**Background**

A naval research office is studying amphibious transporters that float on, and are driven by, tracks of air-filled cells. Before it pays for a large one, it wants a manned vehicle at one-fifth scale to try on a beach and in sheltered sea water. Crews will carry it on a road trailer and crane it off.

**Goals**

- Carry a driver and 250 kg of test gear on deck. Also run without a driver, by radio.
- Drive the tracks at 2 m/s or more, and turn on the spot ashore and afloat.
- Climb a 20 degree slope fully loaded.
- Press on the ground with no more than 15 kPa, and clear 100 mm.
- Float upright fully loaded, and right itself from 40 degrees of heel in still water.
- Run for 3 hours at full power.
- Allow a damaged cell to be changed on the beach with hand tools.

**Constraints**

- One vehicle a year.
- At most 4.5 t with fluids, driver and load.
- At most 6.0 m long, 2.55 m wide (the road limit) and 2.6 m high.
- Some 200 running hours in salt water, sand and mud.
- Vehicle electrics at 12 V.
- Two points at the bow to lift, lash and tow by, 30 kN each, for shackles with 28 mm pins.
- Emergency stops within reach of the driver and of a person on either side, and one by radio. Each must stop both tracks even if the controller fails.
- Parts and shop work under 400,000 euros, tooling included.
- The maker is a fabrication and machining yard. It cuts, folds, welds, turns, mills and bends, and can call on foundries, moulders, laminators, rubber and plastics converters, platers, and dealers in vehicle, marine and industrial parts.

**Design reasoning**

Axes: x runs aft from midships and z up from the unloaded soles. Sizes are in mm unless stated.

## What the beach and the water ask

1. **Track pull.** I design for 4.0 t, or 39.2 kN. On 20 degrees, gravity takes 39.2 × sin 20 / 2 = 6.7 kN a track. Rolling resistance, assumed at 0.2 of the weight, adds 3.7 kN. A pivot turn on four wheel stations a side, on average 0.72 m from midships, takes 0.5 × 39.2 × 0.72 = 14.1 kN m. With the tracks 1.44 m apart that is 9.8 kN each, or 13.7 kN with rolling resistance. I aim for 12 kN continuous, and well above it for short turns.

2. **Buoyancy.** A cell 255 long, 850 wide and 420 deep displaces 91 litres. About 14 cells lie in each lower run, so the two runs carry some 2.5 t. The hull must float the rest, and the lower runs lie just under water, where they add no stiffness in roll.

## Keeping a vehicle upright on sunken floats

3. **A heavy, low hull.** An aluminium hull would save mass that the limit doesn't ask for, and raise the centre of gravity. I choose welded steel: sides 4 thick and a bottom of 8. A 3500 × 490 × 20 skid weighs 269 kg, takes the rocks and acts as a keel. Engine and tanks stand on bearers low in the hull.

4. **Sponsons.** A sealed steel box, 320 wide and 360 deep, fills the space between each track's runs, inboard of the wheels. Its bottom is at z 520, against a waterline near 560, so it buries as the vehicle heels. Six webs make five chambers; four of them stand behind the wheels that the sponson carries.

## A track made without a mould

5. **Chain, not belt.** A moulded belt, or moulded cells, would need tooling for one vehicle; the cost aim rules that out. Two chains of 133 pitch carry 33 cells a track. Their links are cut from plate or angle and reamed. Stainless 20 pins run in bronze bushes: 6.2 kN / (20 × 17) = 18 MPa at rated pull.

6. **Cells from flat stock.** Each is a bought drop-stitch bladder at 100 kPa, clad with cut rubber sheet and routed foam ends. An aluminium channel cap holds its foot. The cap lies on the bars of both neighbouring connectors, so the track can't bend backward and the top run doesn't sag. Four M8 bolts hold a cell; with them out it slides off sideways.

## One row of wheels under a wide track

7. **Trailer wheels.** Four 610 tyres a side bear on the lower run and lie close under the upper one, so there are no return rollers. Two rows would steady the 850 width, but need eight more wheels and hubs. Instead, two 200 rollers a side hang on outriggers, 35 over the caps, and an HDPE strip does the same inboard. Two rollers may carry one side, 9.8 kN each if they share half the weight evenly, so I first chose 1000 kg rollers, which prove too light. The 60 wide outriggers pass between tyres 110 apart.

8. **Spindles.** I estimate 1.07 kN m at the inner bearing seat in a pivot turn: 120 MPa on 45 diameter. The shoulder nearly doubles that, which is beyond plain C45 in fatigue. So the spindle is quenched and tempered 42CrMo4 with a 2.5 root radius, and a countersunk spacer lets the bearing seat over it.

9. **Bow idler.** It takes twice the track's pull, 41 kN at stall. Two hangers carry it below a fork, and M24 screws slide it through 150. A keeper across each slot's mouth ties the lower prong to the upper.

## Turning on the spot with dry hoses

10. **Power.** Three hours at 44 kW is 132 kWh: about 0.9 t of battery at 150 Wh/kg, which uses up the mass margin. A 250 kg diesel burns about 13 l/h.

11. **Two hydrostatic loops.** Clutches and brakes would be cheaper, but can't drive the tracks opposite ways. Each 35 cm³ pump feeds a 50 cm³ motor. At 250 bar the motor gives 199 N m; × 12 in the gearbox × 0.9 makes 2.15 kN m. On the sprocket's pitch radius of 174 that is 12.4 kN, and 20.7 kN at 420 bar. The engine can't give full torque at full speed, so the pumps stroke back.

12. **Motors inboard.** A motor in the sprocket would sit partly in the sea with its hoses. Mine stay in the hull; only gearbox and axle pass out. The track pulls 52 outboard of the outer bearing's middle, and the bearings are 200 apart, so the outer one takes 12.4 × 252 / 200 = 15.6 kN. Both are 32014 taper rollers on ground seats. At peak torque the shaft's 47 neck sees 177 MPa, hence 42CrMo4.

## Stops, cables and air

13. **One stop loop.** Buttons on both fore outriggers and the helm, and the radio receiver's contacts, lie in series with a relay. Opening it centres the pumps, sets the spring brakes and cuts the fuel, whatever the controller does.

14. **Routes.** Hoses and hull cables pass the bulkheads through round holes, all but the brake valve's with grommets, and none crosses a moving joint. Cooling air enters by the open driver's station and passes the coolers in the fore bulkhead's window.

## Making it once

- Hull, brackets and covers: laser-cut and folded sheet, welded or bolted.
- Beams, drums and posts: sawn tube.
- Hubs, housings, spindles and shafts: turned.
- Foam ends and battens: routed. Rubber: cut flat.
- Bought: engine, hydraulics, gearboxes, wheels, rollers, bearings, bladders, controls.

## Putting it together

1. Weld bulkheads, bearers and floors; plate them; add sponsons and beams; test for leaks and paint.
2. Lower in tanks, coolers, engine, pumps and battery.
3. Fit drives, wheels, forks and idlers, then hoses, cables, covers and the load frame.
4. Rivet the lower runs on the bench and set the vehicle on them. The length over each fork, whose arms hide its pins, comes riveted too. Lay the rest round the wheels and close each track with two master pins.
5. Slide in the cells. Their inboard bolts are tightened as each comes round the bow.

For daily checks, a hexagon key frees the four screws of the engine lid. Fan and belt run under it, so thumb screws, which a bare hand can open, won't do.

## Check against the brief

- Payload and driver: missed on tilted ground, for which the steadying rollers are too light. The frame holds the 250 kg on the hatch; how high they may reach is to be worked out.
- Mass: not shown yet. About 4.0 t is my estimate, against 4.5; the parts are to be added up, heavier rollers included, and the vehicle weighed.
- Size: met; 5.3 m over the sweep of the cells, 2.29 m wide, 2.32 m high.
- Track speed: met; 125 rpm × 1.064 m = 2.2 m/s. Speed through the water is to be tested.
- Slope: met on the sum above, 10.4 of 12.4 kN; sand is to be tested.
- Turning: met ashore for short turns only; 13.7 kN with rolling resistance is over the rated 12.4 and well under the peak of 20.7. How long a turn may last is to be worked out from the oil's heat. Afloat to be tested.
- Ground pressure: met on average; 12 kPa counting only the soles within the 2.16 m wheelbase, against 15. The peaks under the wheels, above all the after ones with the load aboard, are to be worked out.
- Clearance: 148 unloaded and 128 with the tyres settled; the cells' squash is to be tested.
- Floating upright, and righting from 40 degrees: to be tested. I estimate arms of 110 mm at 30 degrees and 260 at 50.
- Endurance: met on fuel; 47 usable litres / 13 = 3.6 hours. Whether the coolers keep up at full power is to be tested.
- Cell change: met, with the track driven to bring the cell to the bow.
- Bow points: the eye itself holds a straight pull, with 39 MPa across it at 30 kN against a yield of 355, and its 32 hole takes the 28 pins. What a slanting pull adds is to be worked out; its weld and the bow plate are to be proof-loaded.
- Craning: open. Aft, slings go round the outriggers; how they stay on and clear the upper runs must be settled before the first lift.
- Stops, radio and 12 V: met by the circuit; to be proved before each trial.
- 200 hours in salt and sand: to be tested.
- Cost: not costed; prices must be gathered and held against the 400,000 euros before anything is ordered. Trailer wheels, bought hydraulics, flat-cut steel and mould-free cells serve it.

Weak spots, of which I accept only the last:

- It is tender. The arm is only about 10 mm at 10 degrees, so 250 kg set 4000 × 10 / 250 = 160 mm off centre heels it that far. The load belongs in the middle of the hatch. On a bare hatch it could slide, so a frame bolted over the hatch keeps it there: 810 × 448 inside, with timber in what the load leaves free, and slots for the straps that hold it down. A sideways push as great as the load's weight, 2.5 kN, puts 0.5 kN on each of the five M6 screws in one rail. How high the load may reach is to be worked out, with the frame's 7 kg counted in.
- On tilted ground two steadying rollers can be loaded right up to their rating, and past it if they share the load unevenly. One alone may take 39.2 / 2 = 19.6 kN, and more on a side slope, so rollers for well over 2000 kg must go in; what the slope adds, whether the outriggers bear it and whether such rollers fit between their cheeks is to be worked out.
- The chain's horns pass close over the fork's beam, an estimated 7 at worst. This is to be measured on the first track; if they touch, the horns must be shortened.
- The outer drive bearing's loosest fit is about at its limit during a stall. A tighter seat on the shaft has to be worked out before release.
- The drive shaft's spline is milled tooth by tooth, which is slow but needs no special cutter.

## Light rollers

The model that follows still has the 1000 kg rollers. Until heavier ones are in, the outer drive bearing has its tighter seat and the load's height has a limit, it isn't released to a crew.

design.py (build123d, millimetres) builds the pieces and their assembly, and ends with product, the parts list, where each made piece names the folder of its shop programs. Its other words: bodies: what moves as one, the first standing still; joins: how the copies of a body hold; joints: a tree, each at 0 in the pose drawn; flexible: thin and springy; stops: copies that meet at the end of a range; loops: pins that close a linkage; couples: gears, screws, belts and cables; cables: drawn only; order: each copy with the way it comes from, and how far; show: about six seconds of the product at work; set: formed after fitting; prop: only held or worked on; carries: the load of its use; yearly: how many are made in a year; spec: the ratings, loads, sizes and flows of such a product; drives: what moves each axis; tools: tool points with their payload; tolerances: datums, sizes and fits that matter, by piece. Part 1 of 5:

FILE: design.py
"""Captive-air amphibious transporter, one-fifth-scale demonstrator: two tracks of air cells, driven by a diesel through two hydrostatic loops.

x runs from bow to stern and port is -y. A size that ends in _U is a distance from the centre plane, the same on both sides.
"""

import functools
import math
from collections import defaultdict
from contextlib import contextmanager

from build123d import *


SIDES = {"port": -1, "starboard": 1}

# Running gear
TRACK_U = 720
AXLE_Z = 745
WHEEL_X = (-1080, -360, 360, 1080)
TYRE_D, TYRE_W, RIM_D, BEAD_D, RIM_W = 610, 175, 364, 330, 114
SPROCKET_X, SPROCKET_Z = 1790, 735
IDLER_X, IDLER_Z, IDLER_PITCH_R = -1979, 785, 222
ROLLER_U, ROLLER_Z, ROLLER_D, ROLLER_W = 1010, 565, 200, 50  # 35 over the caps; the tyres settle by 20 under the load

# Chain. A guide link, whose two carrier links hold a cell, and a connector take turns
CELLS, PITCH, SPROCKET_PITCHES = 33, 133, 8
LINKS = 2 * CELLS
PITCH_ANGLE = 360 / SPROCKET_PITCHES
SPROCKET_PITCH_R = PITCH / 2 / math.sin(math.pi / SPROCKET_PITCHES)
TREAD = 36  # the face that the tyres run on
LANE, LANE_W = 112, 18  # each chain, from the middle of the track
PIN_D, PIN_PRESS, PIN_HEAD_D, PIN_HEAD_H, PIN_KNURL = 20, 0.04, 26, 3, 4  # knurled under the head, so that it doesn't turn
PIN_RIVET_D, PIN_RIVET_H, PIN_HOLLOW_D = 24, 1.5, 15  # its hollow end is riveted over, inside the guide link
MASTER_PLAY, CIRCLIP_D, CIRCLIP_T, CIRCLIP_GROOVE, CIRCLIP_LAND = 0.04, 19, 1.2, 1.3, 2  # one joint of each track opens: its two pins have circlips DIN 471
BUSH_D, BUSH_PRESS, BUSH_PLAY, BUSH_L = 25, 0.05, 0.2, 17  # the links on both sides shut it in; the bronze bears 18 MPa at the rated pull and 30 at the peak
LINK_T, LINK_BEND, LINK_EYE, HORN = 5, 8, 22, 40  # the horns reach past the widest part of the tyres, and clear the fork's beam
GUIDE_L, CARRIER_L, CARRIER_H, CARRIER_LUG, CARRIER_W = 177, 189, 70, 50, 2 * (LANE + LINK_T) + LANE_W
CONNECTOR_T, CONNECTOR_BEND, CONNECTOR_EYE, CONNECTOR_BAR = 10, 12, 20, 50
SEAT_PLAY = 0.3
RELIEF_L, RELIEF_ANGLE = 3.5, 30  # the side relief of teeth and idler discs leads in a link that a turn has pushed aside
LEAD_OUT, LEAD_EASE = 2900, 400  # the lower run eases up to the sprocket over this length, so that no toe digs in
TOP_SLOPE, ARCH_R = 0.5, 3500  # the nested cells keep the top run from sagging: it rises a little from the idler, and arches over the last wheel
CHAIN_PHASE = {"port": 42, "starboard": 50}  # where the first pin stands on the sprocket, in degrees above aft

# Cells: a drop-stitch air bladder, clad with a heel, a toe and a sole of rubber sheet, between two ribbed ends of closed-cell foam
CELL_W, CELL_L, RAKE, ROOT_Z, PANEL_T, PANEL_L, PANEL_Z = 850, 255, 33, 85, 1.5, 440, 284
SOLE_Z, SOLE_T, SOLE_L, SOLE_HEEL = 470, 6, 240, 1
RIBS, RIB_Z, RIB_PITCH, RIB_R, RIB_ROOT_R, END_T, END_CORNER = 7, 80, 33, 13, 4, 40, 3
PANEL_W = CELL_W - 2 * RIB_R
BATTENS = [(-1, 135), (-1, 390), (1, 410)]  # on the heel (-1) or the toe (1), and how high
PADS, PAD_PITCH, PAD_L, PAD_W, PAD_PLAY, BATTEN_T, BATTEN_NECK = 5, 165, 90, 40, 0.5, 6, 2.5
BATTEN_L = (PADS - 1) * PAD_PITCH + PAD_L
BLADDER_WALL, BLADDER_GAP, BLADDER_CORNER = 0.7, 0.1, 8
VALVE_Y, VALVE_D, VALVE_HOLE_D = -300, 20, 26  # it is reached through the cap, where the cells go round the end wheels
BASE_L, BASE_W, BASE_T, BASE_RAIL, BASE_RUNG = 170, 330, 12, 20, 30

CAP_X, CAP_Z, CAP_L, CAP_H, CAP_T, CAP_PLAY = 13, TREAD + CONNECTOR_T, 250, 50, 4, 1
FOOT_Z, CELL_BOLT_X, CELL_BOLT_Y = CAP_Z + CAP_T, 65, 150

# Hull. Afloat, the lower runs lie just under water, so the sponsons, the keel and the low machinery keep it upright.
# With its load it floats 560 deep and 4 degrees down by the stern. It is tender but rights itself: the arm is 10 at 10 degrees of heel, 110 at 30 and 260 at 50.
HULL_U, HULL_T, BOTTOM_T, BOTTOM_BEND, WELD_LAND, FIT_GAP = 270, 4, 8, 12, 8, 0.1
INNER_U = HULL_U - HULL_T
BOW_X, STEP_X, STERN_X = -2020, 260, 2080
KEEL_Z, AFT_DECK_Z, SHEER_Z = 160, 1180, 1480
HULL_LINE = [(STERN_X, AFT_DECK_Z), (STERN_X, 800), (1830, KEEL_Z), (-1750, KEEL_Z), (BOW_X, 1050), (BOW_X, SHEER_Z)]
FLOOR_Z = KEEL_Z + WELD_LAND + BOTTOM_T
DECK_T, FOREDECK_END = 6, -1540
DECK_Z = SHEER_Z + DECK_T
BULKHEAD_T, FORE_BULKHEAD_X, AFT_BULKHEAD_X, STEP_WALL_Z = 8, -903, 1600, 1150
STEP_FACE_X = STEP_X - BULKHEAD_T
PAYLOAD_KG, PAYLOAD_X = 250, 1170  # test gear, lashed on the hatch
HATCH_X, HATCH_L, HATCH_W, HATCH_LAP, HATCH_T = 1170, 1640, 440, 40, 5
GASKET_W, GASKET_T, COAMING_T = 14, 12, 8  # the hatch seats on the coaming, and so squeezes the foam by a third
HATCH_SCREWS = [(HATCH_X + k * (HATCH_L + HATCH_LAP + GASKET_W) / 8, s * (HATCH_W + HATCH_LAP + GASKET_W) / 2) for k in range(-4, 5) for s in (-1, 1)]
HATCH_SCREWS += [(HATCH_X + s * (HATCH_L + HATCH_LAP + GASKET_W) / 2, 0) for s in (-1, 1)]
LOAD_U, LOAD_EDGE_U, LOAD_L, LOAD_H, LOAD_T, LOAD_BEND = 224, 258, 900, 50, 4, 4  # a frame on the hatch keeps the test gear in the middle
LOAD_BAR, LOAD_BAR_WALL, LOAD_BAR_R, LOAD_BAR_X = 40, 3, 6, 425
LOAD_SLOTS = [(x, 34) for x in (-300, -100, 100, 300)]  # for straps 25 wide
LOAD_SCREWS = [p for p in HATCH_SCREWS if abs(p[0] - HATCH_X) < LOAD_L / 2]  # these hold the frame and the hatch
BEARER_U, BEARER_W, BEARER_T, BEARER_Z, BEARER_FROM = 185, 70, 15, 244, -1450
BED_Z = BEARER_Z + BEARER_T
SKID_L, SKID_W, SKID_T = 3500, 490, 20  # takes the rocks, and as a keel keeps the centre of gravity low
BUNG_X, BUNG_D, BUNG_RECESS_D = 1740, 22, 50  # the drain plug lies sunk in the skid
FLOORS_X, FLOOR_T, WEB_W, KNEE_U, KNEE_TOE, KNEE_Z = (-1440, -315, 205, 1150), 6, 260, 225, 10, 380
EYE_U, EYE_T, EYE_R, EYE_HOLE_D, EYE_OUT, EYE_FOOT, EYE_Z = 245, 16, 40, 32, 50, 130, 1390  # at the bow, to lift, lash and tow by, 30 kN each; aft, the slings go round the outriggers

# Sponsons: sealed boxes of five chambers that carry the wheels. The bevel leaves the chain 25 of room
SPONSON_FROM, SPONSON_TO, SPONSON_U, SPONSON_Z, SPONSON_TOP = -1370, 1560, 590, 520, 880
SPONSON_T, SPONSON_BEND, SPONSON_BEVEL, BEVEL_ANGLE, SPONSON_WEB_T = 3, 4, 45, 60, 5
RAIL_U, RAIL_L, RAIL_W, RAIL_T, STRIP_H, STRIP_LEAD, STRIP_SEAT = 350, 2100, 50, 10, 40, 45, 10  # a track that tips inboard slides on this strip
STRIP_HOLE_D, STRIP_BORE_D = 14, 24
STRIP_SLEEVE = [(12, 0, STRIP_SEAT), (22, STRIP_SEAT, STRIP_SEAT + 2)]  # takes the screw's preload, which would make the plastic creep
STRIP_SLEEVE_BORE = [(8.5, 0, STRIP_SLEEVE[-1][2])]
STRIP_SCREWS = [(270 * (k - 3.5), 0) for k in range(8)]
RUB_Z, RUB_L, RUB_W, RUB_T = 415, 2600, 60, 5  # a track that is pushed inboard slides on this bar, before its cells or pins touch anything

BEAM, BEAM_WALL, BEAM_R = 120, 6, 12
BEAM_X, BOW_BEAM_X, BOW_BEAM_Z = (-720, 720), -1500, 906
FLANGE_L, FLANGE_H, FLANGE_T = 250, 220, 15
FLANGE_BOLTS = [(a * 100, b * 82) for a in (-1, 1) for b in (-1, 1)]
BEAM_U, BOW_BEAM_U, BEAM_CAP_T, LEAD_HOLE_D = SPONSON_U + 5, 410, 10, 20
OUTRIGGER_W, OUTRIGGER_H, OUTRIGGER_WALL, OUTRIGGER_R, OUTRIGGER_L = 60, 80, 5, 8, 460
OUTRIGGER_U = BEAM_U + BEAM_CAP_T
CHEEK_T, CHEEK_GAP, END_CAP_T, VENT_D = 8, 56, 4, 12

# Wheel hubs
STUB_FLANGE_L, STUB_FLANGE_H, STUB_FLANGE_T, STUB_PAD_H, STUB_PAD_T = 126, 116, 15, 180, 20
STUB_BOLTS = [(a * 43, b * 38) for a in (-1, 1) for b in (-1, 1)]
INNER_CONE, OUTER_CONE, HUB_SEAL = (45, 75, 20), (30, 55, 17), (55, 75, 10)
SEAT_PRESS, BALL_SEAT_PRESS = 0.05, 0.02  # seats are bored this much under size: P7 for the cups of tapered bearings, N7 for ball bearings
INNER_CONE_Z, OUTER_CONE_Z, HUB_Z = 90, 152, 76  # along the spindle
SPINDLE_THREAD = (20, 1.5, 171, 197)
SPINDLE_FILLET, LAND_FILLET = 2.5, 1  # at the roots of the inner cone's seat and of the seal's land
SPACER_D, SPACER_T, SPACER_PLAY = 54, 3.5, 0.1  # the corner of a 32009 clears only R1, so its cone bears on a spacer that bridges the fillet
SPINDLE_SHOULDER_Z = INNER_CONE_Z - SPACER_T
SPINDLE = [(60, STUB_PAD_T + 7, HUB_Z - 2), (HUB_SEAL[0], HUB_Z - 2, SPINDLE_SHOULDER_Z), (INNER_CONE[0], SPINDLE_SHOULDER_Z, 112), (OUTER_CONE[0], 145, 167), (20, 167, 197)]
SPINDLE_ROOTS = {SPINDLE[1][:2]: LAND_FILLET, SPINDLE[2][:2]: SPINDLE_FILLET}
SPACER, SPACER_BORE = [(SPACER_D, 0, SPACER_T)], [(INNER_CONE[0] + SPACER_PLAY, 0, SPACER_T)]
HUB_FACE, HUB_FLANGE_T = 74, 14
HUB = [(90, 0, HUB_FACE - HUB_FLANGE_T), (145, HUB_FACE - HUB_FLANGE_T, HUB_FACE), (70, HUB_FACE, 104)]
INNER_CUP_Z = INNER_CONE_Z + INNER_CONE[2] - HUB_Z
HUB_BORE = [(INNER_CONE[1] - SEAT_PRESS, 0, INNER_CUP_Z), (66, INNER_CUP_Z, 50), (48, 50, OUTER_CONE_Z - HUB_Z), (OUTER_CONE[1] - SEAT_PRESS, OUTER_CONE_Z - HUB_Z, 104)]
STUDS, STUD_CIRCLE, STUD_D, STUD_HOLE = 5, 114.3, 12.7, 14  # five 1/2-20 studs on 4.5 inches
RIM_FACE = SPONSON_U + HUB_Z + HUB_FACE - TRACK_U

TAKE_UP = 150
DISC_T, IDLER_DRUM_D, IDLER_DRUM_WALL = 10, 273, 8
IDLER_SEAT_R = math.sqrt(IDLER_PITCH_R**2 - (PITCH / 2) ** 2) - SEAT_PLAY
IDLER_DISC_R, IDLER_RIM_D, IDLER_RIM_W, IDLER_RIM_T, IDLER_WEB_T = IDLER_SEAT_R - CONNECTOR_EYE, 2 * math.floor(IDLER_SEAT_R + TREAD), 120, 5, 3
CARTRIDGE_D, CARTRIDGE_CIRCLE, CARTRIDGE_SCREWS, CARTRIDGE_FLANGE_T = 110, 136, 4, 15
CARTRIDGE = [(CARTRIDGE_D - 0.05, -36, 0), (160, 0, CARTRIDGE_FLANGE_T)]
IDLER_BEARING, IDLER_SEAL, DRUM_SEAL = (50, 90, 20), (50, 80, 10), (60, 90, 10)
CARTRIDGE_BORE = [(IDLER_BEARING[1] - BALL_SEAT_PRESS, CARTRIDGE[0][1], -4), (IDLER_SEAL[1], -4, 8), (54, 8, CARTRIDGE_FLANGE_T)]
IDLER_BEARING_Y, IDLER_FLOAT = LANE + DISC_T / 2 - 24, 1  # the inner rings slide on the axle; the float takes up what sawing and welding leave
COLLAR_Y = IDLER_BEARING_Y - IDLER_FLOAT
FORK_Y, FORK_T, FORK_H, FORK_PLAY, JOURNAL_D = 160, 15, 128, 1, 40
HANGER_T, HANGER_R, HANGER_DROP, HANGER_SPAN, HANGER_PIN_L = 15, 42, BOW_BEAM_Z - IDLER_Z, 210, 76
HANGER_Y = FORK_Y - FORK_PLAY - HANGER_T
AXLE_Y, AXLE_TAP, AXLE_WASHER_D, AXLE_WASHER_T = HANGER_Y + HANGER_T - 1, 32, 60, 12  # a bolt in each end draws the hanger against the shoulder
IDLER_AXLE = [(JOURNAL_D - FORK_PLAY / 2, -AXLE_Y, -HANGER_Y), (50, -HANGER_Y, -COLLAR_Y), (60, -COLLAR_Y, COLLAR_Y), (50, COLLAR_Y, HANGER_Y), (JOURNAL_D - FORK_PLAY / 2, HANGER_Y, AXLE_Y)]
FORK_BEAM, FORK_BEAM_WALL, FORK_BEAM_R, FORK_BEAM_U, FORK_BEAM_L = 90, 8, 16, BOW_BEAM_U + 2 * FLANGE_T, 520
FORK_NOSE, KEEPER_X, KEEPER_T, KEEPER_SCREWS, KEEPER_HOLE_D = -110, -90, 10, (-40, 40), 10.5
RIDGE_X, RIDGE_Z = 200, 110  # the arm's upper prong deepens toward the beam, up beside the chain
LUG_T, LUG_W, LUG_H, JACK_L, JACK_PITCH, JACK_HOLE_D = 25, 56, 66, 360, 3, 26
JACK_HEXAGON = (19, 15)  # across flats, and long: a ratchet fits on it where it backs out over the sponson
LUG_X, JACK_Y = BOW_BEAM_X - FORK_BEAM // 2 - LUG_T - IDLER_X, FORK_Y + FORK_T + LUG_W / 2

# Final drives
RATIO = 12
DOUBLER_H, DOUBLER_T, DRIVE_HOLE_D, DRIVE_CIRCLE, DRIVE_SCREWS = 300, 20, 201, 244, 8
BLANK_D, BLANK_W, BLANK_T = 276, 34, 3
GEARBOX_FLANGE_T, GEARBOX_L, GEARBOX_IN = 18, 170, 35
HOUSING_U = HULL_U + GEARBOX_L
HOUSING_CIRCLE, HOUSING_FLANGE_T = 170, 20
HOUSING = [(119.9, -8, 0), (200, 0, HOUSING_FLANGE_T), (136, HOUSING_FLANGE_T, 255)]
DRIVE_CONE, DRIVE_SEAL, DRIVE_CONE_Z = (70, 110, 25), (85, 110, 12), (15, 215)
HOUSING_BORE = [(DRIVE_CONE[1] - SEAT_PRESS, -8, 40), (100, 40, 215), (DRIVE_CONE[1] - SEAT_PRESS, 215, 255)]
SPLINE_TEETH, SPLINE_BORE, SPLINE_D, SPLINE_W = 8, 52, 60, 10  # ISO 14 8 x 52 x 60, centred on its flanks, as the gearbox's hub has it; 126 MPa at the peak
SPLINE_PLAY, SPLINE_FLATS, SPLINE_FROM, SPLINE_TO = 0.05, 47.5, -78, -28  # along the housing
SHAFT_THREAD, SHAFT_FACE, SHAFT_CIRCLE, SHAFT_PILOT_D = (65, 2, -8, DRIVE_CONE_Z[0]), 280, 120, 80
INBOARD_PRESS, OUTBOARD_PRESS, CONE_SEAT_BAND, CONE_SEAT_FILLET = 0.02, 0.03, 0.009, 1  # the 32014 cones turn under a standing pull, so their seats are ground to 70 m6 and 70 n6
CONE_SEATS = [(DRIVE_CONE[0] + INBOARD_PRESS, 18, 41), (DRIVE_CONE[0] + OUTBOARD_PRESS, 214, 240)]
WAIST_D, WAIST_RAMP = 69, 2  # the outboard cone passes freely between the seats, and the ramp leads it in
WAIST = (WAIST_D, CONE_SEATS[0][2] + WAIST_RAMP, CONE_SEATS[1][1] - WAIST_RAMP)
SHAFT = [(SPLINE_D - 0.4, SPLINE_FROM, SPLINE_TO), (47, SPLINE_TO, -8), (65, -8, CONE_SEATS[0][1]), CONE_SEATS[0], WAIST, CONE_SEATS[1], (85, 240, 260), (150, 260, SHAFT_FACE), (SHAFT_PILOT_D - 0.2, SHAFT_FACE, 290)]
TAB_WASHER_T, KEYWAY_W, KEYWAY_FLOOR, KEYWAY_END = 1.5, 8, 29.5, 14.5  # lock washer MB13: the thread centres it, and its inner tab lies in the keyway
SPROCKET_DRUM_D, SPROCKET_DRUM_WALL, SPROCKET_DRUM_L, WEB_T, TOOTH_H, TOOTH_LEAN = 194, 12, 256, 15, 18, 15
SAE_B_PILOT, SAE_B_BOLTS, SAE_B_SHAFT = 101.6, 146, 22  # two-bolt flange of pumps and motors
MOTOR_FLANGE_T, MOTOR_L, MOTOR_PORT_Z, PORT_PITCH, PORT_TOP = 16, 180, 140, 64, 86

# Engine room
ENGINE_X, CRANK_Z, ENGINE_FEET_X, MOUNT_H, MOUNT_TAP, ENGINE_FOOT_T = 90, 510, (-540, -90), 50, 16, 12  # ENGINE_X: the pump face
PUMP_L, PUMP_FLANGE_T, PUMP_PORT_X = 225, 16, 110
TANK_X, TANK_L, TANK_W, TANK_H, TANK_T, TANK_BEND = {"fuel": -1200, "oil": 1065}, 400, 420, 330, 3, 4
TANK_FOOT, TANK_PORT_Y, TANK_PORT_Z, FILLER_D, NECK_H = 36, 60, 295, 60, 40
DIP_D, DIP_WALL, DIP_OUT, DIP_IN, DIP_BEND, DIP_DROP = 20, 2, 30, 30, 80, 180
BATTERY_X, BATTERY = 1460, (172, 330, 240)
BILGE_X, BILGE_H, BILGE_FOOT_T, BILGE_SCREWS = 1660, 145, 6, (-50, 50)
BILGE_Z = FLOOR_Z + BEARER_T
TAB_T = 4  # the lugs by which bought units are screwed to a wall
BED_HOLES_X = sorted([*(x + s * (TANK_L + TANK_FOOT) / 2 for x in TANK_X.values() for s in (-1, 1)), *ENGINE_FEET_X, BATTERY_X])
AIR_Z, AIR_W, AIR_H = 1050, 400, 440
FAN_X, FAN_Z, FAN_D, SHROUD_X = -705, 1030, 380, -698  # two thirds of the blades' depth lie in the shroud
RADIATOR_SCREWS = [(a * 232, AIR_Z + b * 200) for a in (-1, 1) for b in (-1, 1)]
COOLER_SCREWS = [(a * 232, AIR_Z + b * 120) for a in (-1, 1) for b in (-1, 1)]
LOOM_U, LOOM_Z, OIL_U, OIL_Z, LEAD_U, LEAD_Z = 235, 1445, 240, 400, 235, 1125
FORE_WAYS = [(LOOM_U, LOOM_Z, 38), *((s * OIL_U, OIL_Z, 32) for s in (-1, 1)), *((s * TANK_PORT_Y, BED_Z + TANK_PORT_Z, 26) for s in (-1, 1))]  # (y, z, diameter) of the holes for hoses and cables
HOSE_U, HOSE_Z, DRAIN_U, DRAIN_Z = 95, (1000, 1050), 150, 950
BRAKE_VALVE_Z, BRAKE_VALVE_SCREWS = 915, (-45, 45)
AFT_WAYS = [*((s * HOSE_U, z, 38) for s in (-1, 1) for z in HOSE_Z), *((s * DRAIN_U, DRAIN_Z, 26) for s in (-1, 1)), (LEAD_U, LEAD_Z, 38)]
CLEATS = [*((x, LOOM_Z) for x in (-1560, -1100, -640, -380)), *((x, LEAD_Z) for x in (700, 1000, 1300))]
DECK_FILLER, HOSE_TAIL, FILLER_HOSE_Z = (-1890, 100), 45, 1010
JUNCTION_Y, JUNCTION_Z, JUNCTION_SCREWS = 160, 1380, (-70, 70)
SWITCH_Y, SWITCH_Z, SWITCH_D, SWITCH_SCREWS = 40, 1290, 30, (-32, 32)
MUFFLER_X, MUFFLER_Z, MUFFLER_D, MUFFLER_H, MUFFLER_SCREWS = 160, 1200, 150, 380, [(a * 95, z) for a in (-1, 1) for z in (1250, 1420)]
OUTFALL_Y, OUTFALL_Z, OUTFALL_D = 150, 1100, 24  # in the transom

# Covers and what stands on them
COVER_T, COVER_BEND, COVER_Z = 3, 4, 1430
COVER_U = HULL_U + COVER_T
BOX_FROM, BOX_TO, BOX_Z = -1560, -895, 1810
WEDGE_END, WEDGE_LOW, WEDGE_PEAK, VISOR_L, VISOR_DROP, OUTLET_Z = STEP_X - 10, 1598, 1810, 245, 38, 1645
WEDGE_SLOPE = math.degrees(math.atan2(WEDGE_PEAK - WEDGE_LOW, STEP_X - BOX_TO))
COVER_SCREW_Z = 1455
BOX_SCREWS_X, WEDGE_SCREWS_X = (-1510, -1230, -950), (-840, -490, -140, 210)
SHELF_X, COCKPIT_RIM = -1150, 25  # the box is open ahead of the shelf that carries the intake
AIR_SLOTS, AIR_SLOT_L, AIR_SLOT_W, AIR_SLOT_PITCH, AIR_SLOT_Y = 8, 190, 30, 42, 75  # in the shelf
ENGINE_LID_AT, ENGINE_LID_L, ENGINE_LID_W, ENGINE_LID_LAP, CLINCH_D = -745, 760, 420, 30, 8.7  # along the roof, from its peak
ENGINE_LID_SCREWS = [(ENGINE_LID_AT + a * ENGINE_LID_L / 3, b * (ENGINE_LID_W + ENGINE_LID_LAP) / 2) for a in (-1, 1) for b in (-1, 1)]
WINDOW_X, WINDOW_Z, WINDOW_L, WINDOW_H, WINDOW_RIM = -1295, 1748, 450, 92, 18
INTAKE_X, INTAKE_Y, INTAKE_D, INTAKE_WALL, INTAKE_TOP, CLEANER_CIRCLE = -1065, -180, 70, 3, 2215, 116
CLEANER_D, CLEANER_H, CLEANER_OUTLET_L, CLEANER_OUTLET_Z = 150, 320, 105, 1540
COLLAR_T, CLEANER_TAP, AIR_HOSE_HOLE = 4, 16, 70
EXHAUST_X, EXHAUST_Y, EXHAUST_D, EXHAUST_WALL, EXHAUST_KNEE, EXHAUST_BEND, EXHAUST_ANGLE, EXHAUST_TIP = 198, -130, 50, 2, 2130, 150, 45, 100  # the tip is sawn square
EXHAUST_Z = MUFFLER_Z + MUFFLER_H
POST_X, POST_U, POST_D, POST_WALL, POST_TOP = -1598, 232, 60, 4, 2205
PLUG_GRIP = 0.8
STAY_T, STAY_W, STAY_Z, STAY_REACH, MIRROR_EYE_Z, MIRROR_Z = 10, 18, (1965, 2150), 208, 2060, 1955
MIRROR_W, MIRROR_H, MIRROR_T, MIRROR_R, MIRROR_RIM, GLASS_T = 160, 170, 16, 35, 8, 3
MIRROR_TURN = {"port": 8, "starboard": 35}  # how far each stay is swung aft
STAFF_X, STAFF_D, STAFF_WALL, STAFF_TOP = 2190, 40, 3, 1635
LOOP_D, LOOP_R, LOOP_FROM, LOOP_Z, LOOP_ANGLE, LOOP_TAIL = 14, 27, 1595, 1711, 190, 58
TOW_BAR, TOW_WALL, TOW_R, TOW_Z, TOW_END, TOW_PIN_D, TOW_PIN_X, TOW_PIN_Z = 60, 4, 8, 870, 2460, 24, 2425, 790  # for a line afloat, 3 kN
TRANSOM_X = STERN_X - WELD_LAND

SEAT_X, SEAT_Z, SEAT_L, SEAT_W, SEAT_H, SEAT_BACK_T, SEAT_BACK_H = -1315, 1068, 430, 420, 70, 60, 380
SEAT_PLATE_L, SEAT_PLATE_T, LEDGE_W, LEDGE_T = 400, 8, 40, 10
SEAT_SCREWS = [(a * 120, b * 130) for a in (-1, 1) for b in (-1, 1)]
LEDGE_U, LEDGE_SCREWS_X = INNER_U - LEDGE_W / 2, (-160, 160)
HELM_Z, HELM, HELM_SCREWS = 1530, (260, 70, 100), [(-100, 0), (100, 0)]
LEVER_U, LEVER_OUT, LEVER_L, LEVER_HUB_D, LEVER_HUB_W, LEVER_THROW = 45, 65, 120, 40, 24, 20
HEAD_X, HEAD_D, CROWN_Z, PEAK_L = -1265, 176, 2040, 85

# Control box on the foredeck
CONTROL_X, CONTROL_Y, CONTROL, CONTROL_WALL, LID_T = -1720, -120, (140, 260, 108), 3, 6
CONTROL_FEET = [(a * 45, b * 100) for a in (-1, 1) for b in (-1, 1)]
LID_SCREWS = [(a * 62, b * 122) for a in (-1, 1) for b in (-1, 1)]
BOARD, BOARD_T, BOARD_Y, BOARD_Z = (110, 130), 1.6, -25, 14
BOARD_SCREWS = [(a * 50, b * 60) for a in (-1, 1) for b in (-1, 1)]
PLUGS = {"supply": (-36, 54), "loom": (10, 50), "helm": (-14, 36), "stop": (44, 44), "radio": (36, -36)}
GLANDS = {"supply": (-40, 72), "loom": (0, 100), "helm": (-10, 66), "stop": (40, 72)}
GLAND_D, ANTENNA, ANTENNA_D, STOP_D = 16, (48, -95), 12, 22


# Helpers


def circle_of(count, diameter, start=0):
    """Points spaced evenly on a bolt circle."""
    return [(diameter / 2 * math.cos(a := math.radians(start + 360 * k / count)), diameter / 2 * math.sin(a)) for k in range(count)]


def outline(steps, inside=False, edge=1.0):
    """(diameter, z) along a turned outline, with every outside corner broken."""
    sign, points = -1 if inside else 1, []
    for k, (d, z0, z1) in enumerate(steps):
        opens = k == 0 or steps[k - 1][2] == z0 and sign * (d - steps[k - 1][0]) > 2 * edge
        closes = k == len(steps) - 1 or steps[k + 1][1] == z1 and sign * (d - steps[k + 1][0]) > 2 * edge
        points += [(d - sign * 2 * edge, z0), (d, z0 + edge)] if opens and edge else [(d, z0)]
        points += [(d, z1 - edge), (d - sign * 2 * edge, z1)] if closes and edge else [(d, z1)]
    return points


def half_section(steps, bore=None, edge=1.0, roots=()):
    """The sketch that a round piece is revolved from. roots: {(diameter, z): radius} of the shoulders that have a fillet."""
    inner = outline(bore, True, edge) if bore else [(0, steps[0][1]), (0, steps[-1][2])]
    return shape_of([(d / 2, z, roots[d, z]) if (d, z) in roots else (d / 2, z) for d, z in outline(steps, False, edge) + inner[::-1]], Plane.XZ)


def shape_of(points, plane=Plane.XY):
    """A sketch through corners (x, y), or (x, y, radius) where the corner is round."""
    with BuildSketch() as sketch:
        Polygon(*[p[:2] for p in points], align=None)
        for x, y, radius in (p for p in points if len(p) == 3):
            fillet(sketch.vertices().sort_by_distance((x, y, 0))[0], radius)
    return plane * sketch.sketch


def shifted(line, by):
    """An open line moved to its left."""
    ways = [Vector(b[0] - a[0], b[1] - a[1]).normalized() for a, b in zip(line, line[1:])]
    lefts = [Vector(-w.Y, w.X) for w in ways]
    moves = [(a + b) * (by / (1 + a.dot(b))) for a, b in zip([lefts[0], *lefts], [*lefts, lefts[-1]])]
    return [(p[0] + m.X, p[1] + m.Y) for p, m in zip(line, moves)]


def folded(line, t, bend, plane=Plane.XY):
    """The section of sheet that lies to the left of a line, with one inside radius at every bend."""
    other = shifted(line, t)
    left = [(b[0] - a[0]) * (c[1] - b[1]) > (b[1] - a[1]) * (c[0] - b[0]) for a, b, c in zip(line, line[1:], line[2:])]
    near = [(*p, bend + t * turn) for p, turn in zip(line[1:], left)]
    far = [(*p, bend + t * (not turn)) for p, turn in zip(other[1:], left)]
    return shape_of([line[0], *near, line[-1], other[-1], *far[::-1], other[0]], plane)


def dots(points, d, plane=Plane.XY):
    """A sketch of equal circles."""
    with BuildSketch() as sketch:
        with Locations(*[tuple(p) for p in points]):
            Circle(d / 2)
    return plane * sketch.sketch


def plate(length, width, corner=0, at=(0, 0), plane=Plane.XY):
    """A sketch of a rectangle with round corners."""
    with BuildSketch() as sketch:
        with Locations(at):
            RectangleRounded(length, width, corner) if corner else Rectangle(length, width)
    return plane * sketch.sketch


def rod(d, start, end):
    """A cylinder between two points."""
    way = Vector(end) - Vector(start)
    return Solid.make_cylinder(d / 2, way.length, Plane(start, z_dir=way))


def block(x, y, z, corner=0):
    """A box between three pairs of limits, with all its edges rounded."""
    box = Solid.make_box(x[1] - x[0], y[1] - y[0], z[1] - z[0], Plane((x[0], y[0], z[0])))
    return box.fillet(corner, box.edges()) if corner else box


def box_tube(width, height, wall, corner, length):
    with BuildPart() as tube:
        with BuildSketch():
            RectangleRounded(width, height, corner)
            RectangleRounded(width - 2 * wall, height - 2 * wall, corner - wall, mode=Mode.SUBTRACT)
        extrude(amount=length)
    return tube.part


def round_tube(d, wall, length):
    with BuildPart() as tube:
        with BuildSketch():
            Circle(d / 2)
            Circle(d / 2 - wall, mode=Mode.SUBTRACT)
        extrude(amount=length)
    return tube.part


def end_cap(width, height, wall, corner, t=END_CAP_T, hole=0):
    """Closes a box tube; it stands in from the rim, to leave a groove for the weld."""
    with BuildPart() as cap:
        extrude(plate(width - wall, height - wall, corner - wall / 2), t)
        if hole:
            extrude(dots([(0, 0)], hole), t, mode=Mode.SUBTRACT)
    return cap.part


# Track


def channel(width, height, wall, length):
    """A length of channel section along x, lying on its back."""
    with BuildPart() as piece:
        with BuildSketch(Plane.YZ):
            Rectangle(width, height, align=(Align.CENTER, Align.MIN))
            with Locations((0, wall)):
                Rectangle(width - 2 * wall, height, align=(Align.CENTER, Align.MIN), mode=Mode.SUBTRACT)
        extrude(amount=length / 2, both=True)
    return piece.part


PIN_HOLES = [(-PITCH / 2, 0), (PITCH / 2, 0)]


@functools.cache
def make_guide_link():
    """The tyres run on its back, between its horns."""
    half, end = LANE - LANE_W / 2 - LINK_T, GUIDE_L / 2
    with BuildPart() as link:
        extrude(folded([(-half, -HORN), (-half, TREAD), (half, TREAD), (half, -HORN)], LINK_T, LINK_BEND, Plane.YZ), end, both=True)
        cheek = [(end, CAP_Z), (end, -LINK_EYE, 18), (45, -LINK_EYE), (18, -HORN, 10)]
        extrude(shape_of([*((-p[0], *p[1:]) for p in cheek), *cheek[::-1]], Plane.XZ), 2 * LANE, both=True, mode=Mode.INTERSECT)
        extrude(dots(PIN_HOLES, PIN_D, Plane.XZ), 2 * LANE, both=True, mode=Mode.SUBTRACT)
    return link.part


LUG_HOLES = [(s * CELL_BOLT_X, CELL_BOLT_Y - CARRIER_W / 2 + LINK_T) for s in (-1, 1)]


@functools.cache
def make_carrier_link():
    """An angle, as on a conveyor chain: one leg is the outer link plate, and the cap is bolted to the other."""
    with BuildPart() as link:
        with BuildSketch(Plane.YZ):
            Rectangle(CARRIER_LUG, LINK_T, align=Align.MIN)
            Rectangle(LINK_T, CARRIER_H, align=Align.MIN)
        extrude(amount=CARRIER_L / 2, both=True)
        extrude(dots([(x, CAP_Z) for x, _ in PIN_HOLES], PIN_D, Plane.XZ), -LINK_T, mode=Mode.SUBTRACT)
        extrude(dots(LUG_HOLES, 9), LINK_T, mode=Mode.SUBTRACT)
    return link.part


@functools.cache
def make_connector():
    """Two chain blocks on a cross bar; the sprocket pushes on their round ends."""
    half = LANE - CONNECTOR_T / 2
    with BuildPart() as link:
        extrude(folded([(-half, -HORN), (-half, TREAD), (half, TREAD), (half, -HORN)], CONNECTOR_T, CONNECTOR_BEND, Plane.YZ), PITCH, both=True)
        with BuildSketch(Plane.XZ) as cheek:
            SlotCenterToCenter(PITCH, 2 * CONNECTOR_EYE)
            Rectangle(CONNECTOR_BAR, 2 * TREAD, align=(Align.CENTER, Align.MIN))
            fillet([v for v in cheek.vertices() if abs(v.X) < PITCH / 4 and v.Y < TREAD], 3)
            with Locations(*PIN_HOLES):
                Circle(BUSH_D / 2, mode=Mode.SUBTRACT)
        extrude(amount=2 * LANE, both=True, mode=Mode.INTERSECT)
    return link.part


PIN_GRIP = LANE_W + 2 * LINK_T
LINK_PIN = [(PIN_RIVET_D, -PIN_GRIP - PIN_RIVET_H, -PIN_GRIP), (PIN_D + PIN_PRESS, -PIN_GRIP, 0), (PIN_HEAD_D, 0, PIN_HEAD_H)]
CIRCLIP_Z = -PIN_GRIP - 0.1 - CIRCLIP_GROOVE
MASTER_PIN = [(PIN_D - MASTER_PLAY, CIRCLIP_Z - CIRCLIP_LAND, 0), LINK_PIN[-1]]
LINK_BUSH = [(BUSH_D + BUSH_PRESS, -BUSH_L / 2, BUSH_L / 2)]
LINK_BUSH_BORE = [(PIN_D + BUSH_PLAY, -BUSH_L / 2, BUSH_L / 2)]
SMALL_EDGE = 0.4


@functools.cache
def make_link_pin(steps=tuple(LINK_PIN)):
    r = PIN_HOLLOW_D / 2
    with BuildPart() as pin:
        revolve(half_section(steps, edge=SMALL_EDGE))
        revolve(shape_of([(0, steps[0][1]), (r, steps[0][1]), (r, -PIN_GRIP), (0, r * math.tan(math.radians(31)) - PIN_GRIP)], Plane.XZ), mode=Mode.SUBTRACT)
    return pin.part


@functools.cache
def make_master_pin():
    """It goes in from between the horns, so that its circlip lies outside, clear of the tyres."""
    groove = (CIRCLIP_Z, CIRCLIP_Z + CIRCLIP_GROOVE)
    with BuildPart() as pin:
        revolve(half_section(MASTER_PIN, edge=SMALL_EDGE))
        revolve(half_section([(PIN_D, *groove)], [(CIRCLIP_D, *groove)], 0), mode=Mode.SUBTRACT)
    return pin.part


@functools.cache
def make_circlip():
    with BuildPart() as ring:
        with BuildSketch():
            Circle(CIRCLIP_D / 2 + 2.6)
            add(plate(10, 6, 2, (0, CIRCLIP_D / 2 + 1)))
            add(plate(1.5, CIRCLIP_D, at=(0, CIRCLIP_D / 2)), mode=Mode.SUBTRACT)
            add(dots([(s * 2.8, CIRCLIP_D / 2 + 1.8) for s in (-1, 1)], 2), mode=Mode.SUBTRACT)
            Circle(CIRCLIP_D / 2, mode=Mode.SUBTRACT)
        extrude(amount=CIRCLIP_T)
    return ring.part


@functools.cache
def make_link_bush():
    with BuildPart() as bush:
        revolve(half_section(LINK_BUSH, LINK_BUSH_BORE, SMALL_EDGE))
    return bush.part


def raked(z):
    return (z - ROOT_Z) * math.tan(math.radians(RAKE))


def cell_face(way, z):
    """A place on the toe face (1) or the heel face (-1) of a cell; its z looks out."""
    return Pos(way * CELL_L / 2 + raked(z), 0, z) * Rot(0, RAKE + 90 * way, 0)


CELL_BOLTS = [(a * CELL_BOLT_X, b * CELL_BOLT_Y) for a in (-1, 1) for b in (-1, 1)]


def cell_corner(way, z, inside=0):
    """(x, z) on the toe or the heel face, or so far inside it."""
    return raked(z) + way * (CELL_L / 2 - inside / math.cos(math.radians(RAKE))), z


def cell_section(inside, corner):
    """The outline that lies so far inside a cell's panels, drawn in x and y; its heel is cut back to stand in the cap."""
    skin, back = PANEL_T + inside, CAP_X - CAP_L / 2 + CAP_T + CAP_PLAY + inside
    knee = ROOT_Z + (back - cell_corner(-1, ROOT_Z, skin)[0]) / math.tan(math.radians(RAKE))
    corners = [cell_corner(way, z, skin) for way, z in ((1, FOOT_Z + inside), (1, SOLE_Z - inside), (-1, SOLE_Z - inside))]
    return shape_of([(*p, corner) for p in (*corners, (back, knee), (back, FOOT_Z + inside))])


CAP_HOLES = [*((y, CAP_X - x, 9) for x, y in CELL_BOLTS), (VALVE_Y, CAP_X, VALVE_HOLE_D)]


@functools.cache
def make_cap():
    """A channel across the carrier links, into which the foot of the cell is bonded. Its back lies on the bars of both connectors, so the track can't bend backward."""
    with BuildPart() as cap:
        add(channel(CAP_L, CAP_H, CAP_T, PANEL_W))
        for x, y, d in CAP_HOLES:
            extrude(dots([(x, y)], d), CAP_T, mode=Mode.SUBTRACT)
    return cap.part


def pad_row(play=0):
    with BuildSketch() as row:
        with GridLocations(0, PAD_PITCH, 1, PADS):
            Rectangle(PAD_W + 2 * play, PAD_L + 2 * play)
    return row.sketch


@functools.cache
def make_cell_panel(way):
    """The toe (1) or the heel (-1) of a cell, with windows for the pads; it is bonded all over to the bladder's flat face."""
    with BuildPart() as panel:
        extrude(plate(PANEL_L, PANEL_W), PANEL_T)
        for z in (z for face, z in BATTENS if face == way):
            extrude(Pos(way * (PANEL_Z - z) / math.cos(math.radians(RAKE)), 0) * pad_row(PAD_PLAY), PANEL_T, mode=Mode.SUBTRACT)
    return panel.part


RIB_ANGLE = math.asin(RIB_PITCH / 2 / (RIB_R + RIB_ROOT_R))  # from a crest to where its round meets the groove's
GROOVES = [RIB_Z + (k - 0.5) * RIB_PITCH for k in range(RIBS + 1)]


@functools.cache
def make_cell_end(s):
    """Port (-1) or starboard end, bonded between the panels. It lies on its inner face, with the sole toward -s * y. The grooves let the cell fold over a rock."""
    crest = [(RIB_PITCH / 2 - RIB_R * math.sin(k * RIB_ANGLE / 2), END_T - RIB_R * (1 - math.cos(k * RIB_ANGLE / 2))) for k in range(3)]
    root = crest[2][1] - RIB_ROOT_R * (1 - math.cos(RIB_ANGLE))
    with BuildPart() as end:
        extrude(cell_section(0, END_CORNER), END_T)
        with BuildSketch(Plane.YZ):
            with BuildLine():
                for y in GROOVES:
                    before, after = ([(y + e * u, z) for u, z in crest] for e in (-1, 1))
                    for points in (before, (before[2], (y, root), after[2]), after):
                        ThreePointArc(*points)
                first, last = GROOVES[0] - RIB_PITCH / 2, GROOVES[-1] + RIB_PITCH / 2
                Polyline((first, END_T), (first, 2 * END_T), (last, 2 * END_T), (last, END_T))
            make_face()
        extrude(amount=2 * CELL_L, both=True, mode=Mode.SUBTRACT)
        if s > 0:
            mirror(about=Plane.XZ, mode=Mode.REPLACE)
    return end.part


@functools.cache
def make_cell_base():
    """A frame in the cap, under the bladder, that takes the cell's four bolts."""
    with BuildPart() as base:
        with BuildSketch():
            RectangleRounded(BASE_L, BASE_W, 12)
            RectangleRounded(BASE_L - 2 * BASE_RAIL, BASE_W - 2 * BASE_RUNG, 5, mode=Mode.SUBTRACT)
            add(dots(CELL_BOLTS, 8), mode=Mode.SUBTRACT)
        extrude(amount=BASE_T)
    return base.part


@functools.cache
def make_air_bladder():
    """It is blown up on the bench, and cap, battens, panels, ends and sole are bonded to it from outside. At 100 kPa it stands 1800 N m; weight and pull ask 1100.
    The drop-stitch threads that keep its faces flat aren't drawn"""
    def filling(wall):
        gap = BLADDER_GAP + wall
        with BuildPart() as solid:
            with BuildSketch(Plane.XZ):
                add(cell_section(gap, BLADDER_CORNER - wall))
                with Locations(*[cell_corner(way, z) for way, z in BATTENS]):  # it gives way to the battens and the base
                    Rectangle(2 * (PANEL_T + BATTEN_NECK + gap), PAD_W + 2 * (BATTEN_NECK + wall), rotation=-RAKE, mode=Mode.SUBTRACT)
            extrude(amount=CELL_W / 2 - END_T - gap, both=True)
            extrude(plate(BASE_L + 2 * (CAP_PLAY + wall), BASE_W + 2 * (CAP_PLAY + wall)), FOOT_Z + BASE_T + gap, mode=Mode.SUBTRACT)
        return solid.part

    with BuildPart() as bladder:
        add(filling(0))
        add(filling(BLADDER_WALL), mode=Mode.SUBTRACT)
        add(rod(VALVE_D, (0, VALVE_Y, CAP_Z + CAP_PLAY), (0, VALVE_Y, FOOT_Z + VALVE_D)))
    return bladder.part


@functools.cache
def make_sole():
    with BuildPart() as sole:
        extrude(plate(SOLE_L, PANEL_W), SOLE_T)
    return sole.part


@functools.cache
def make_batten():
    """It lies under a panel. Its pads stand out through the windows, and keep neighbouring cells from chafing."""
    with BuildPart() as batten:
        extrude(plate(PAD_W, BATTEN_L), BATTEN_NECK)
        extrude(pad_row(), BATTEN_T)
    return batten.part


# Hull


BEAM_PLACES = [*((x, AXLE_Z) for x in BEAM_X), (BOW_BEAM_X, BOW_BEAM_Z)]
DRIVE_BOLTS = circle_of(DRIVE_SCREWS, DRIVE_CIRCLE, 180 / DRIVE_SCREWS)
COVER_SCREWS = [(x, COVER_SCREW_Z) for x in BOX_SCREWS_X + WEDGE_SCREWS_X]


@functools.cache
def make_hull_side():
    with BuildPart() as side:
        with BuildSketch():
            add(shape_of([HULL_LINE[0], *((*p, 25) for p in HULL_LINE[1:-1]), HULL_LINE[-1], (STEP_X, SHEER_Z), (STEP_X, AFT_DECK_Z)]))
            with Locations(*BEAM_PLACES):
                RectangleRounded(BEAM + 2 * FIT_GAP, BEAM + 2 * FIT_GAP, BEAM_R, mode=Mode.SUBTRACT)
            with Locations((SPROCKET_X, SPROCKET_Z)):
                Circle(DRIVE_HOLE_D / 2, mode=Mode.SUBTRACT)
                with Locations(*DRIVE_BOLTS):
                    Circle(9, mode=Mode.SUBTRACT)
            with Locations(*COVER_SCREWS):
                Circle(3, mode=Mode.SUBTRACT)
        extrude(amount=HULL_T)
    return side.part

@functools.cache
def make_hull_bottom():
    """Bow, bottom and transom in one plate."""
    with BuildPart() as bottom:
        extrude(folded(shifted(HULL_LINE[::-1], WELD_LAND), BOTTOM_T, BOTTOM_BEND, Plane.XZ), INNER_U, both=True)
        extrude(dots([(BUNG_X, 0)], BUNG_D), FLOOR_Z, mode=Mode.SUBTRACT)
        extrude(dots([(OUTFALL_Y, OUTFALL_Z)], OUTFALL_D, Plane.YZ.offset(TRANSOM_X)), -BOTTOM_T, mode=Mode.SUBTRACT)
    return bottom.part


def bulkhead(top, ways, screws, notched):
    with BuildPart() as wall:
        with BuildSketch():
            with Locations((0, FLOOR_Z)):
                Rectangle(2 * INNER_U, top - FLOOR_Z, align=(Align.CENTER, Align.MIN))
                Circle(30, mode=Mode.SUBTRACT)  # limber hole
            if notched:
                with Locations((-INNER_U, BEARER_Z), (INNER_U, BEARER_Z)):  # the bearers go in from the sides
                    Rectangle(2 * (INNER_U - BEARER_U) + BEARER_W + 4, BEARER_T + 4, align=(Align.CENTER, Align.MIN), mode=Mode.SUBTRACT)
                with Locations((0, AIR_Z)):  # the cooling air has no way but through the coolers
                    RectangleRounded(AIR_W, AIR_H, 30, mode=Mode.SUBTRACT)
            for y, z, d in [*ways, *((*p, 8) for p in screws)]:
                with Locations((y, z)):
                    Circle(d / 2, mode=Mode.SUBTRACT)
        extrude(amount=BULKHEAD_T)
    return wall.part


FORE_TAPPED = RADIATOR_SCREWS + COOLER_SCREWS
AFT_TAPPED = [(y, BRAKE_VALVE_Z) for y in BRAKE_VALVE_SCREWS]
STEP_TAPPED = [*((JUNCTION_Y + y, JUNCTION_Z) for y in JUNCTION_SCREWS), *((SWITCH_Y, SWITCH_Z + z) for z in SWITCH_SCREWS), *((EXHAUST_Y + y, z) for y, z in MUFFLER_SCREWS)]


@functools.cache
def make_fore_bulkhead():
    return bulkhead(SHEER_Z, FORE_WAYS, FORE_TAPPED, True)


@functools.cache
def make_aft_bulkhead():
    return bulkhead(AFT_DECK_Z, [*AFT_WAYS, (0, BRAKE_VALVE_Z, 30)], AFT_TAPPED, False)


def floor_plate(web_top=None):
    """Carries the bearers, and its knees stiffen the sides under the rubbing bars. With a web, it reaches up to a cross beam and takes its side thrust in a turn."""
    half = [(INNER_U, FLOOR_Z), (INNER_U, KNEE_Z), (INNER_U - KNEE_TOE, KNEE_Z), (KNEE_U, BEARER_Z), *([(WEB_W / 2, BEARER_Z, 10), (WEB_W / 2, web_top)] if web_top else [])]
    with BuildPart() as floor:
        with BuildSketch():
            add(shape_of([*half, *((-p[0], *p[1:]) for p in half[::-1])]))
            with Locations((0, FLOOR_Z)):
                Circle(30, mode=Mode.SUBTRACT)  # limber hole
        extrude(amount=FLOOR_T)
    return floor.part


@functools.cache
def make_floor():
    return floor_plate()


@functools.cache
def make_beam_floor():
    return floor_plate(AXLE_Z - BEAM / 2)


SPONSON_W, SPONSON_L, SPONSON_H = SPONSON_U - HULL_U, SPONSON_TO - SPONSON_FROM, SPONSON_TOP - SPONSON_Z
SPONSON_X = (SPONSON_FROM + SPONSON_TO) / 2
SPONSON_LINE = [(0, 0), (SPONSON_W - SPONSON_BEVEL, 0), (SPONSON_W, SPONSON_BEVEL * math.tan(math.radians(BEVEL_ANGLE))), (SPONSON_W, SPONSON_H)]


@functools.cache
def make_sponson_shell(s):
    """Bottom, bevel and outer wall; y = 0 is welded to the hull, and the cross beams pass through the wall."""
    line = [(s * u, z) for u, z in SPONSON_LINE][::s]
    with BuildPart() as shell:
        extrude(folded(line, SPONSON_T, SPONSON_BEND, Plane.YZ.offset(SPONSON_X)), SPONSON_L / 2, both=True)
        for x in BEAM_X:
            extrude(plate(BEAM + 2 * FIT_GAP, BEAM + 2 * FIT_GAP, BEAM_R, (x, AXLE_Z - SPONSON_Z), Plane.XZ), SPONSON_W, both=True, mode=Mode.SUBTRACT)
    return shell.part


@functools.cache
def make_sponson_web():
    """One closes each end, and one stands behind each wheel."""
    root, *knees, top = shifted(SPONSON_LINE, SPONSON_T)
    with BuildPart() as web:
        extrude(shape_of([root, *((*p, SPONSON_BEND + 0.5) for p in knees), top, (0, SPONSON_H)]), SPONSON_WEB_T)
    return web.part


@functools.cache
def make_sponson_deck():
    """It goes on last, so that every seam inside is reached."""
    with BuildPart() as deck:
        extrude(plate(SPONSON_L, SPONSON_W), SPONSON_T)
    return deck.part


@functools.cache
def make_wear_rail():
    """The sponson over it makes its tapped holes blind."""
    with BuildPart() as rail:
        extrude(plate(RAIL_L, RAIL_W), RAIL_T)
        extrude(dots(STRIP_SCREWS, 8), RAIL_T, mode=Mode.SUBTRACT)
    return rail.part


@functools.cache
def make_wear_strip():
    """z = 0 lies on the rail; the screws' heads lie 20 under the face that wears."""
    lead = STRIP_H * math.tan(math.radians(STRIP_LEAD))
    with BuildPart() as strip:
        extrude(shape_of([(-RAIL_L / 2, 0), (RAIL_L / 2, 0), (RAIL_L / 2 - lead, STRIP_H), (lead - RAIL_L / 2, STRIP_H)], Plane.XZ), RAIL_W / 2, both=True)
        with Locations(*[(*p, STRIP_H) for p in STRIP_SCREWS]):
            CounterBoreHole(STRIP_HOLE_D / 2, STRIP_BORE_D / 2, STRIP_H - STRIP_SEAT)
    return strip.part


@functools.cache
def make_strip_sleeve():
    with BuildPart() as sleeve:
        revolve(half_section(STRIP_SLEEVE, STRIP_SLEEVE_BORE, SMALL_EDGE))
    return sleeve.part


@functools.cache
def make_rubbing_bar():
    with BuildPart() as bar:
        with BuildSketch():
            SlotOverall(RUB_L, RUB_W)
        extrude(amount=RUB_T)
    return bar.part


@functools.cache
def make_lifting_eye():
    """x = 0 is welded to the bow."""
    with BuildPart() as eye:
        with BuildSketch():
            with Locations((EYE_OUT, 0)):
                Circle(EYE_R)
            add(shape_of([(0, -EYE_FOOT / 2), (EYE_OUT + EYE_R / 2, -EYE_R * math.cos(math.pi / 6)), (EYE_OUT + EYE_R / 2, EYE_R * math.cos(math.pi / 6)), (0, EYE_FOOT / 2)]))
            with Locations((EYE_OUT, 0)):
                Circle(EYE_HOLE_D / 2, mode=Mode.SUBTRACT)
        extrude(amount=EYE_T)
    return eye.part


SKID_X = (HULL_LINE[2][0] + HULL_LINE[3][0]) / 2


@functools.cache
def make_skid():
    with BuildPart() as skid:
        extrude(plate(SKID_L, SKID_W, 60), SKID_T)
        extrude(dots([(BUNG_X - SKID_X, 0)], BUNG_RECESS_D), SKID_T, mode=Mode.SUBTRACT)
    return skid.part


@functools.cache
def make_drain_plug():
    """DIN 908, with its sealing ring."""
    with BuildPart() as plug:
        revolve(half_section([(BUNG_D, -14, 0), (27, 0, 5)], edge=0))
        with BuildSketch(Plane.XY.offset(5)):
            RegularPolygon(5, 6, major_radius=False)
        extrude(amount=-8, mode=Mode.SUBTRACT)
    return plug.part


@functools.cache
def make_bilge_pad():
    with BuildPart() as pad:
        extrude(plate(140, 76, 12), BEARER_T)
        extrude(dots([(x, 0) for x in BILGE_SCREWS], 10), BEARER_T, mode=Mode.SUBTRACT)
    return pad.part


@functools.cache
def make_step_wall():
    with BuildPart() as wall:
        extrude(plate(2 * INNER_U, SHEER_Z - STEP_WALL_Z, at=(0, (SHEER_Z + STEP_WALL_Z) / 2)), BULKHEAD_T)
        extrude(dots(STEP_TAPPED, 8), BULKHEAD_T, mode=Mode.SUBTRACT)
        extrude(dots([(SWITCH_Y, SWITCH_Z)], SWITCH_D + 1), BULKHEAD_T, mode=Mode.SUBTRACT)
    return wall.part


FOREDECK_TAPPED = [(CONTROL_X + x, CONTROL_Y + y) for x, y in CONTROL_FEET]


@functools.cache
def make_foredeck():
    with BuildPart() as deck:
        extrude(plate(FOREDECK_END - BOW_X, 2 * HULL_U - HULL_T, at=((FOREDECK_END + BOW_X) / 2, 0)), DECK_T)  # it stands in from the sides, for the weld and the box
        extrude(dots(FOREDECK_TAPPED, 6), DECK_T, mode=Mode.SUBTRACT)
        extrude(dots([(CONTROL_X + x, CONTROL_Y + y) for x, y in GLANDS.values()], 20), DECK_T, mode=Mode.SUBTRACT)
        extrude(dots([DECK_FILLER], FILLER_D + 2 * FIT_GAP), DECK_T, mode=Mode.SUBTRACT)
    return deck.part


@functools.cache
def make_aft_deck():
    with BuildPart() as deck:
        extrude(plate(STERN_X - STEP_X, 2 * HULL_U, at=((STERN_X + STEP_X) / 2, 0)), DECK_T)
        extrude(round_hatch(0), DECK_T, mode=Mode.SUBTRACT)
    return deck.part


def round_hatch(margin):
    return plate(HATCH_L + 2 * margin, HATCH_W + 2 * margin, 20, (HATCH_X, 0))


@functools.cache
def make_coaming():
    """The deck under it makes its tapped holes blind."""
    with BuildPart() as coaming:
        extrude(round_hatch(HATCH_LAP), COAMING_T)
        extrude(round_hatch(GASKET_W + 0.5), COAMING_T, mode=Mode.SUBTRACT)
        extrude(dots(HATCH_SCREWS, 6), COAMING_T, mode=Mode.SUBTRACT)
    return coaming.part


@functools.cache
def make_hatch():
    with BuildPart() as hatch:
        extrude(round_hatch(HATCH_LAP), HATCH_T)
        extrude(dots(HATCH_SCREWS, 7), HATCH_T, mode=Mode.SUBTRACT)
    return hatch.part


@functools.cache
def make_load_rail():
    """Starboard rail of the load frame, drawn about the middle of the hatch; turned round, it is the port one."""
    with BuildPart() as rail:
        extrude(folded([(LOAD_U, LOAD_H), (LOAD_U, 0), (LOAD_EDGE_U, 0)], LOAD_T, LOAD_BEND, Plane.YZ), LOAD_L / 2, both=True)
        extrude(dots([(x - HATCH_X, y) for x, y in LOAD_SCREWS if y > 0], 7), LOAD_T, mode=Mode.SUBTRACT)
        for p in LOAD_SLOTS:
            extrude(plate(30, 10, 4, p, Plane.XZ), HATCH_W, both=True, mode=Mode.SUBTRACT)
    return rail.part


@functools.cache
def make_load_bar():
    """Ties the rails; water drains under it."""
    return box_tube(LOAD_BAR, LOAD_BAR, LOAD_BAR_WALL, LOAD_BAR_R, 2 * LOAD_U)


@functools.cache
def make_hatch_gasket():
    with BuildPart() as gasket:
        extrude(round_hatch(GASKET_W), GASKET_T)
        extrude(round_hatch(0), GASKET_T, mode=Mode.SUBTRACT)
    return gasket.part


@functools.cache
def make_bearer():
    """Engine, tanks and battery are bolted down to two of these."""
    with BuildPart() as bearer:
        extrude(plate(AFT_BULKHEAD_X - BEARER_FROM, BEARER_W, at=((AFT_BULKHEAD_X + BEARER_FROM) / 2, 0)), BEARER_T)
        extrude(dots([(x, 0) for x in BED_HOLES_X], 10), BEARER_T, mode=Mode.SUBTRACT)
    return bearer.part


@functools.cache
def make_doubler():
    """Spans from bulkhead to transom, and hands them the moment of the track's pull; drawn about the sprocket."""
    *_, heel, knuckle, _ = [(x - SPROCKET_X, z - SPROCKET_Z) for x, z in shifted(HULL_LINE[::-1], WELD_LAND + BOTTOM_T + FIT_GAP)]
    front, half = AFT_BULKHEAD_X + BULKHEAD_T + FIT_GAP - SPROCKET_X, DOUBLER_H / 2
    foot = knuckle[0] - (knuckle[1] + half) * (knuckle[0] - heel[0]) / (knuckle[1] - heel[1])
    with BuildPart() as doubler:
        extrude(shape_of([(front, -half), (foot, -half), (*knuckle, 2 * BOTTOM_BEND), (knuckle[0], half), (front, half)]), DOUBLER_T)
        extrude(dots([(0, 0)], DRIVE_HOLE_D), DOUBLER_T, mode=Mode.SUBTRACT)
        extrude(dots(DRIVE_BOLTS, 16), DOUBLER_T, mode=Mode.SUBTRACT)
    return doubler.part


@functools.cache
def make_blanking_ring():
    """Welded over the gearbox's screw holes, which lie outside its O-ring and under water."""
    return round_tube(BLANK_D, BLANK_W, BLANK_T)


@functools.cache
def make_cross_beam():
    """The tapped hole in its top vents it; in the fore beam it takes the gland of the stop buttons' cable."""
    with BuildPart() as beam:
        add(box_tube(BEAM, BEAM, BEAM_WALL, BEAM_R, 2 * BEAM_U))
        add(rod(GLAND_D, (0, 0, BEAM_U - LOOM_U), (0, BEAM, BEAM_U - LOOM_U)), mode=Mode.SUBTRACT)
    return beam.part


@functools.cache
def make_beam_cap():
    return end_cap(BEAM, BEAM, BEAM_WALL, BEAM_R, BEAM_CAP_T, LEAD_HOLE_D)


@functools.cache
def make_bow_beam():
    return box_tube(BEAM, BEAM, BEAM_WALL, BEAM_R, 2 * BOW_BEAM_U)


@functools.cache
def make_beam_flange():
    with BuildPart() as flange:
        extrude(plate(FLANGE_L, FLANGE_H, 20), FLANGE_T)
        extrude(dots(FLANGE_BOLTS, 17.5), FLANGE_T, mode=Mode.SUBTRACT)
        extrude(dots([(0, 0)], VENT_D), FLANGE_T, mode=Mode.SUBTRACT)
    return flange.part


# Outriggers and wheels


@functools.cache
def make_stub_pad():
    with BuildPart() as pad:
        extrude(plate(STUB_FLANGE_L, STUB_PAD_H, 15), STUB_PAD_T)
        extrude(dots(STUB_BOLTS, 12), STUB_PAD_T, mode=Mode.SUBTRACT)
    return pad.part


@functools.cache
def make_outrigger():
    return box_tube(OUTRIGGER_W, OUTRIGGER_H, OUTRIGGER_WALL, OUTRIGGER_R, OUTRIGGER_L)


@functools.cache
def make_outrigger_cap(hole=0):
    return end_cap(OUTRIGGER_W, OUTRIGGER_H, OUTRIGGER_WALL, OUTRIGGER_R, hole=hole)
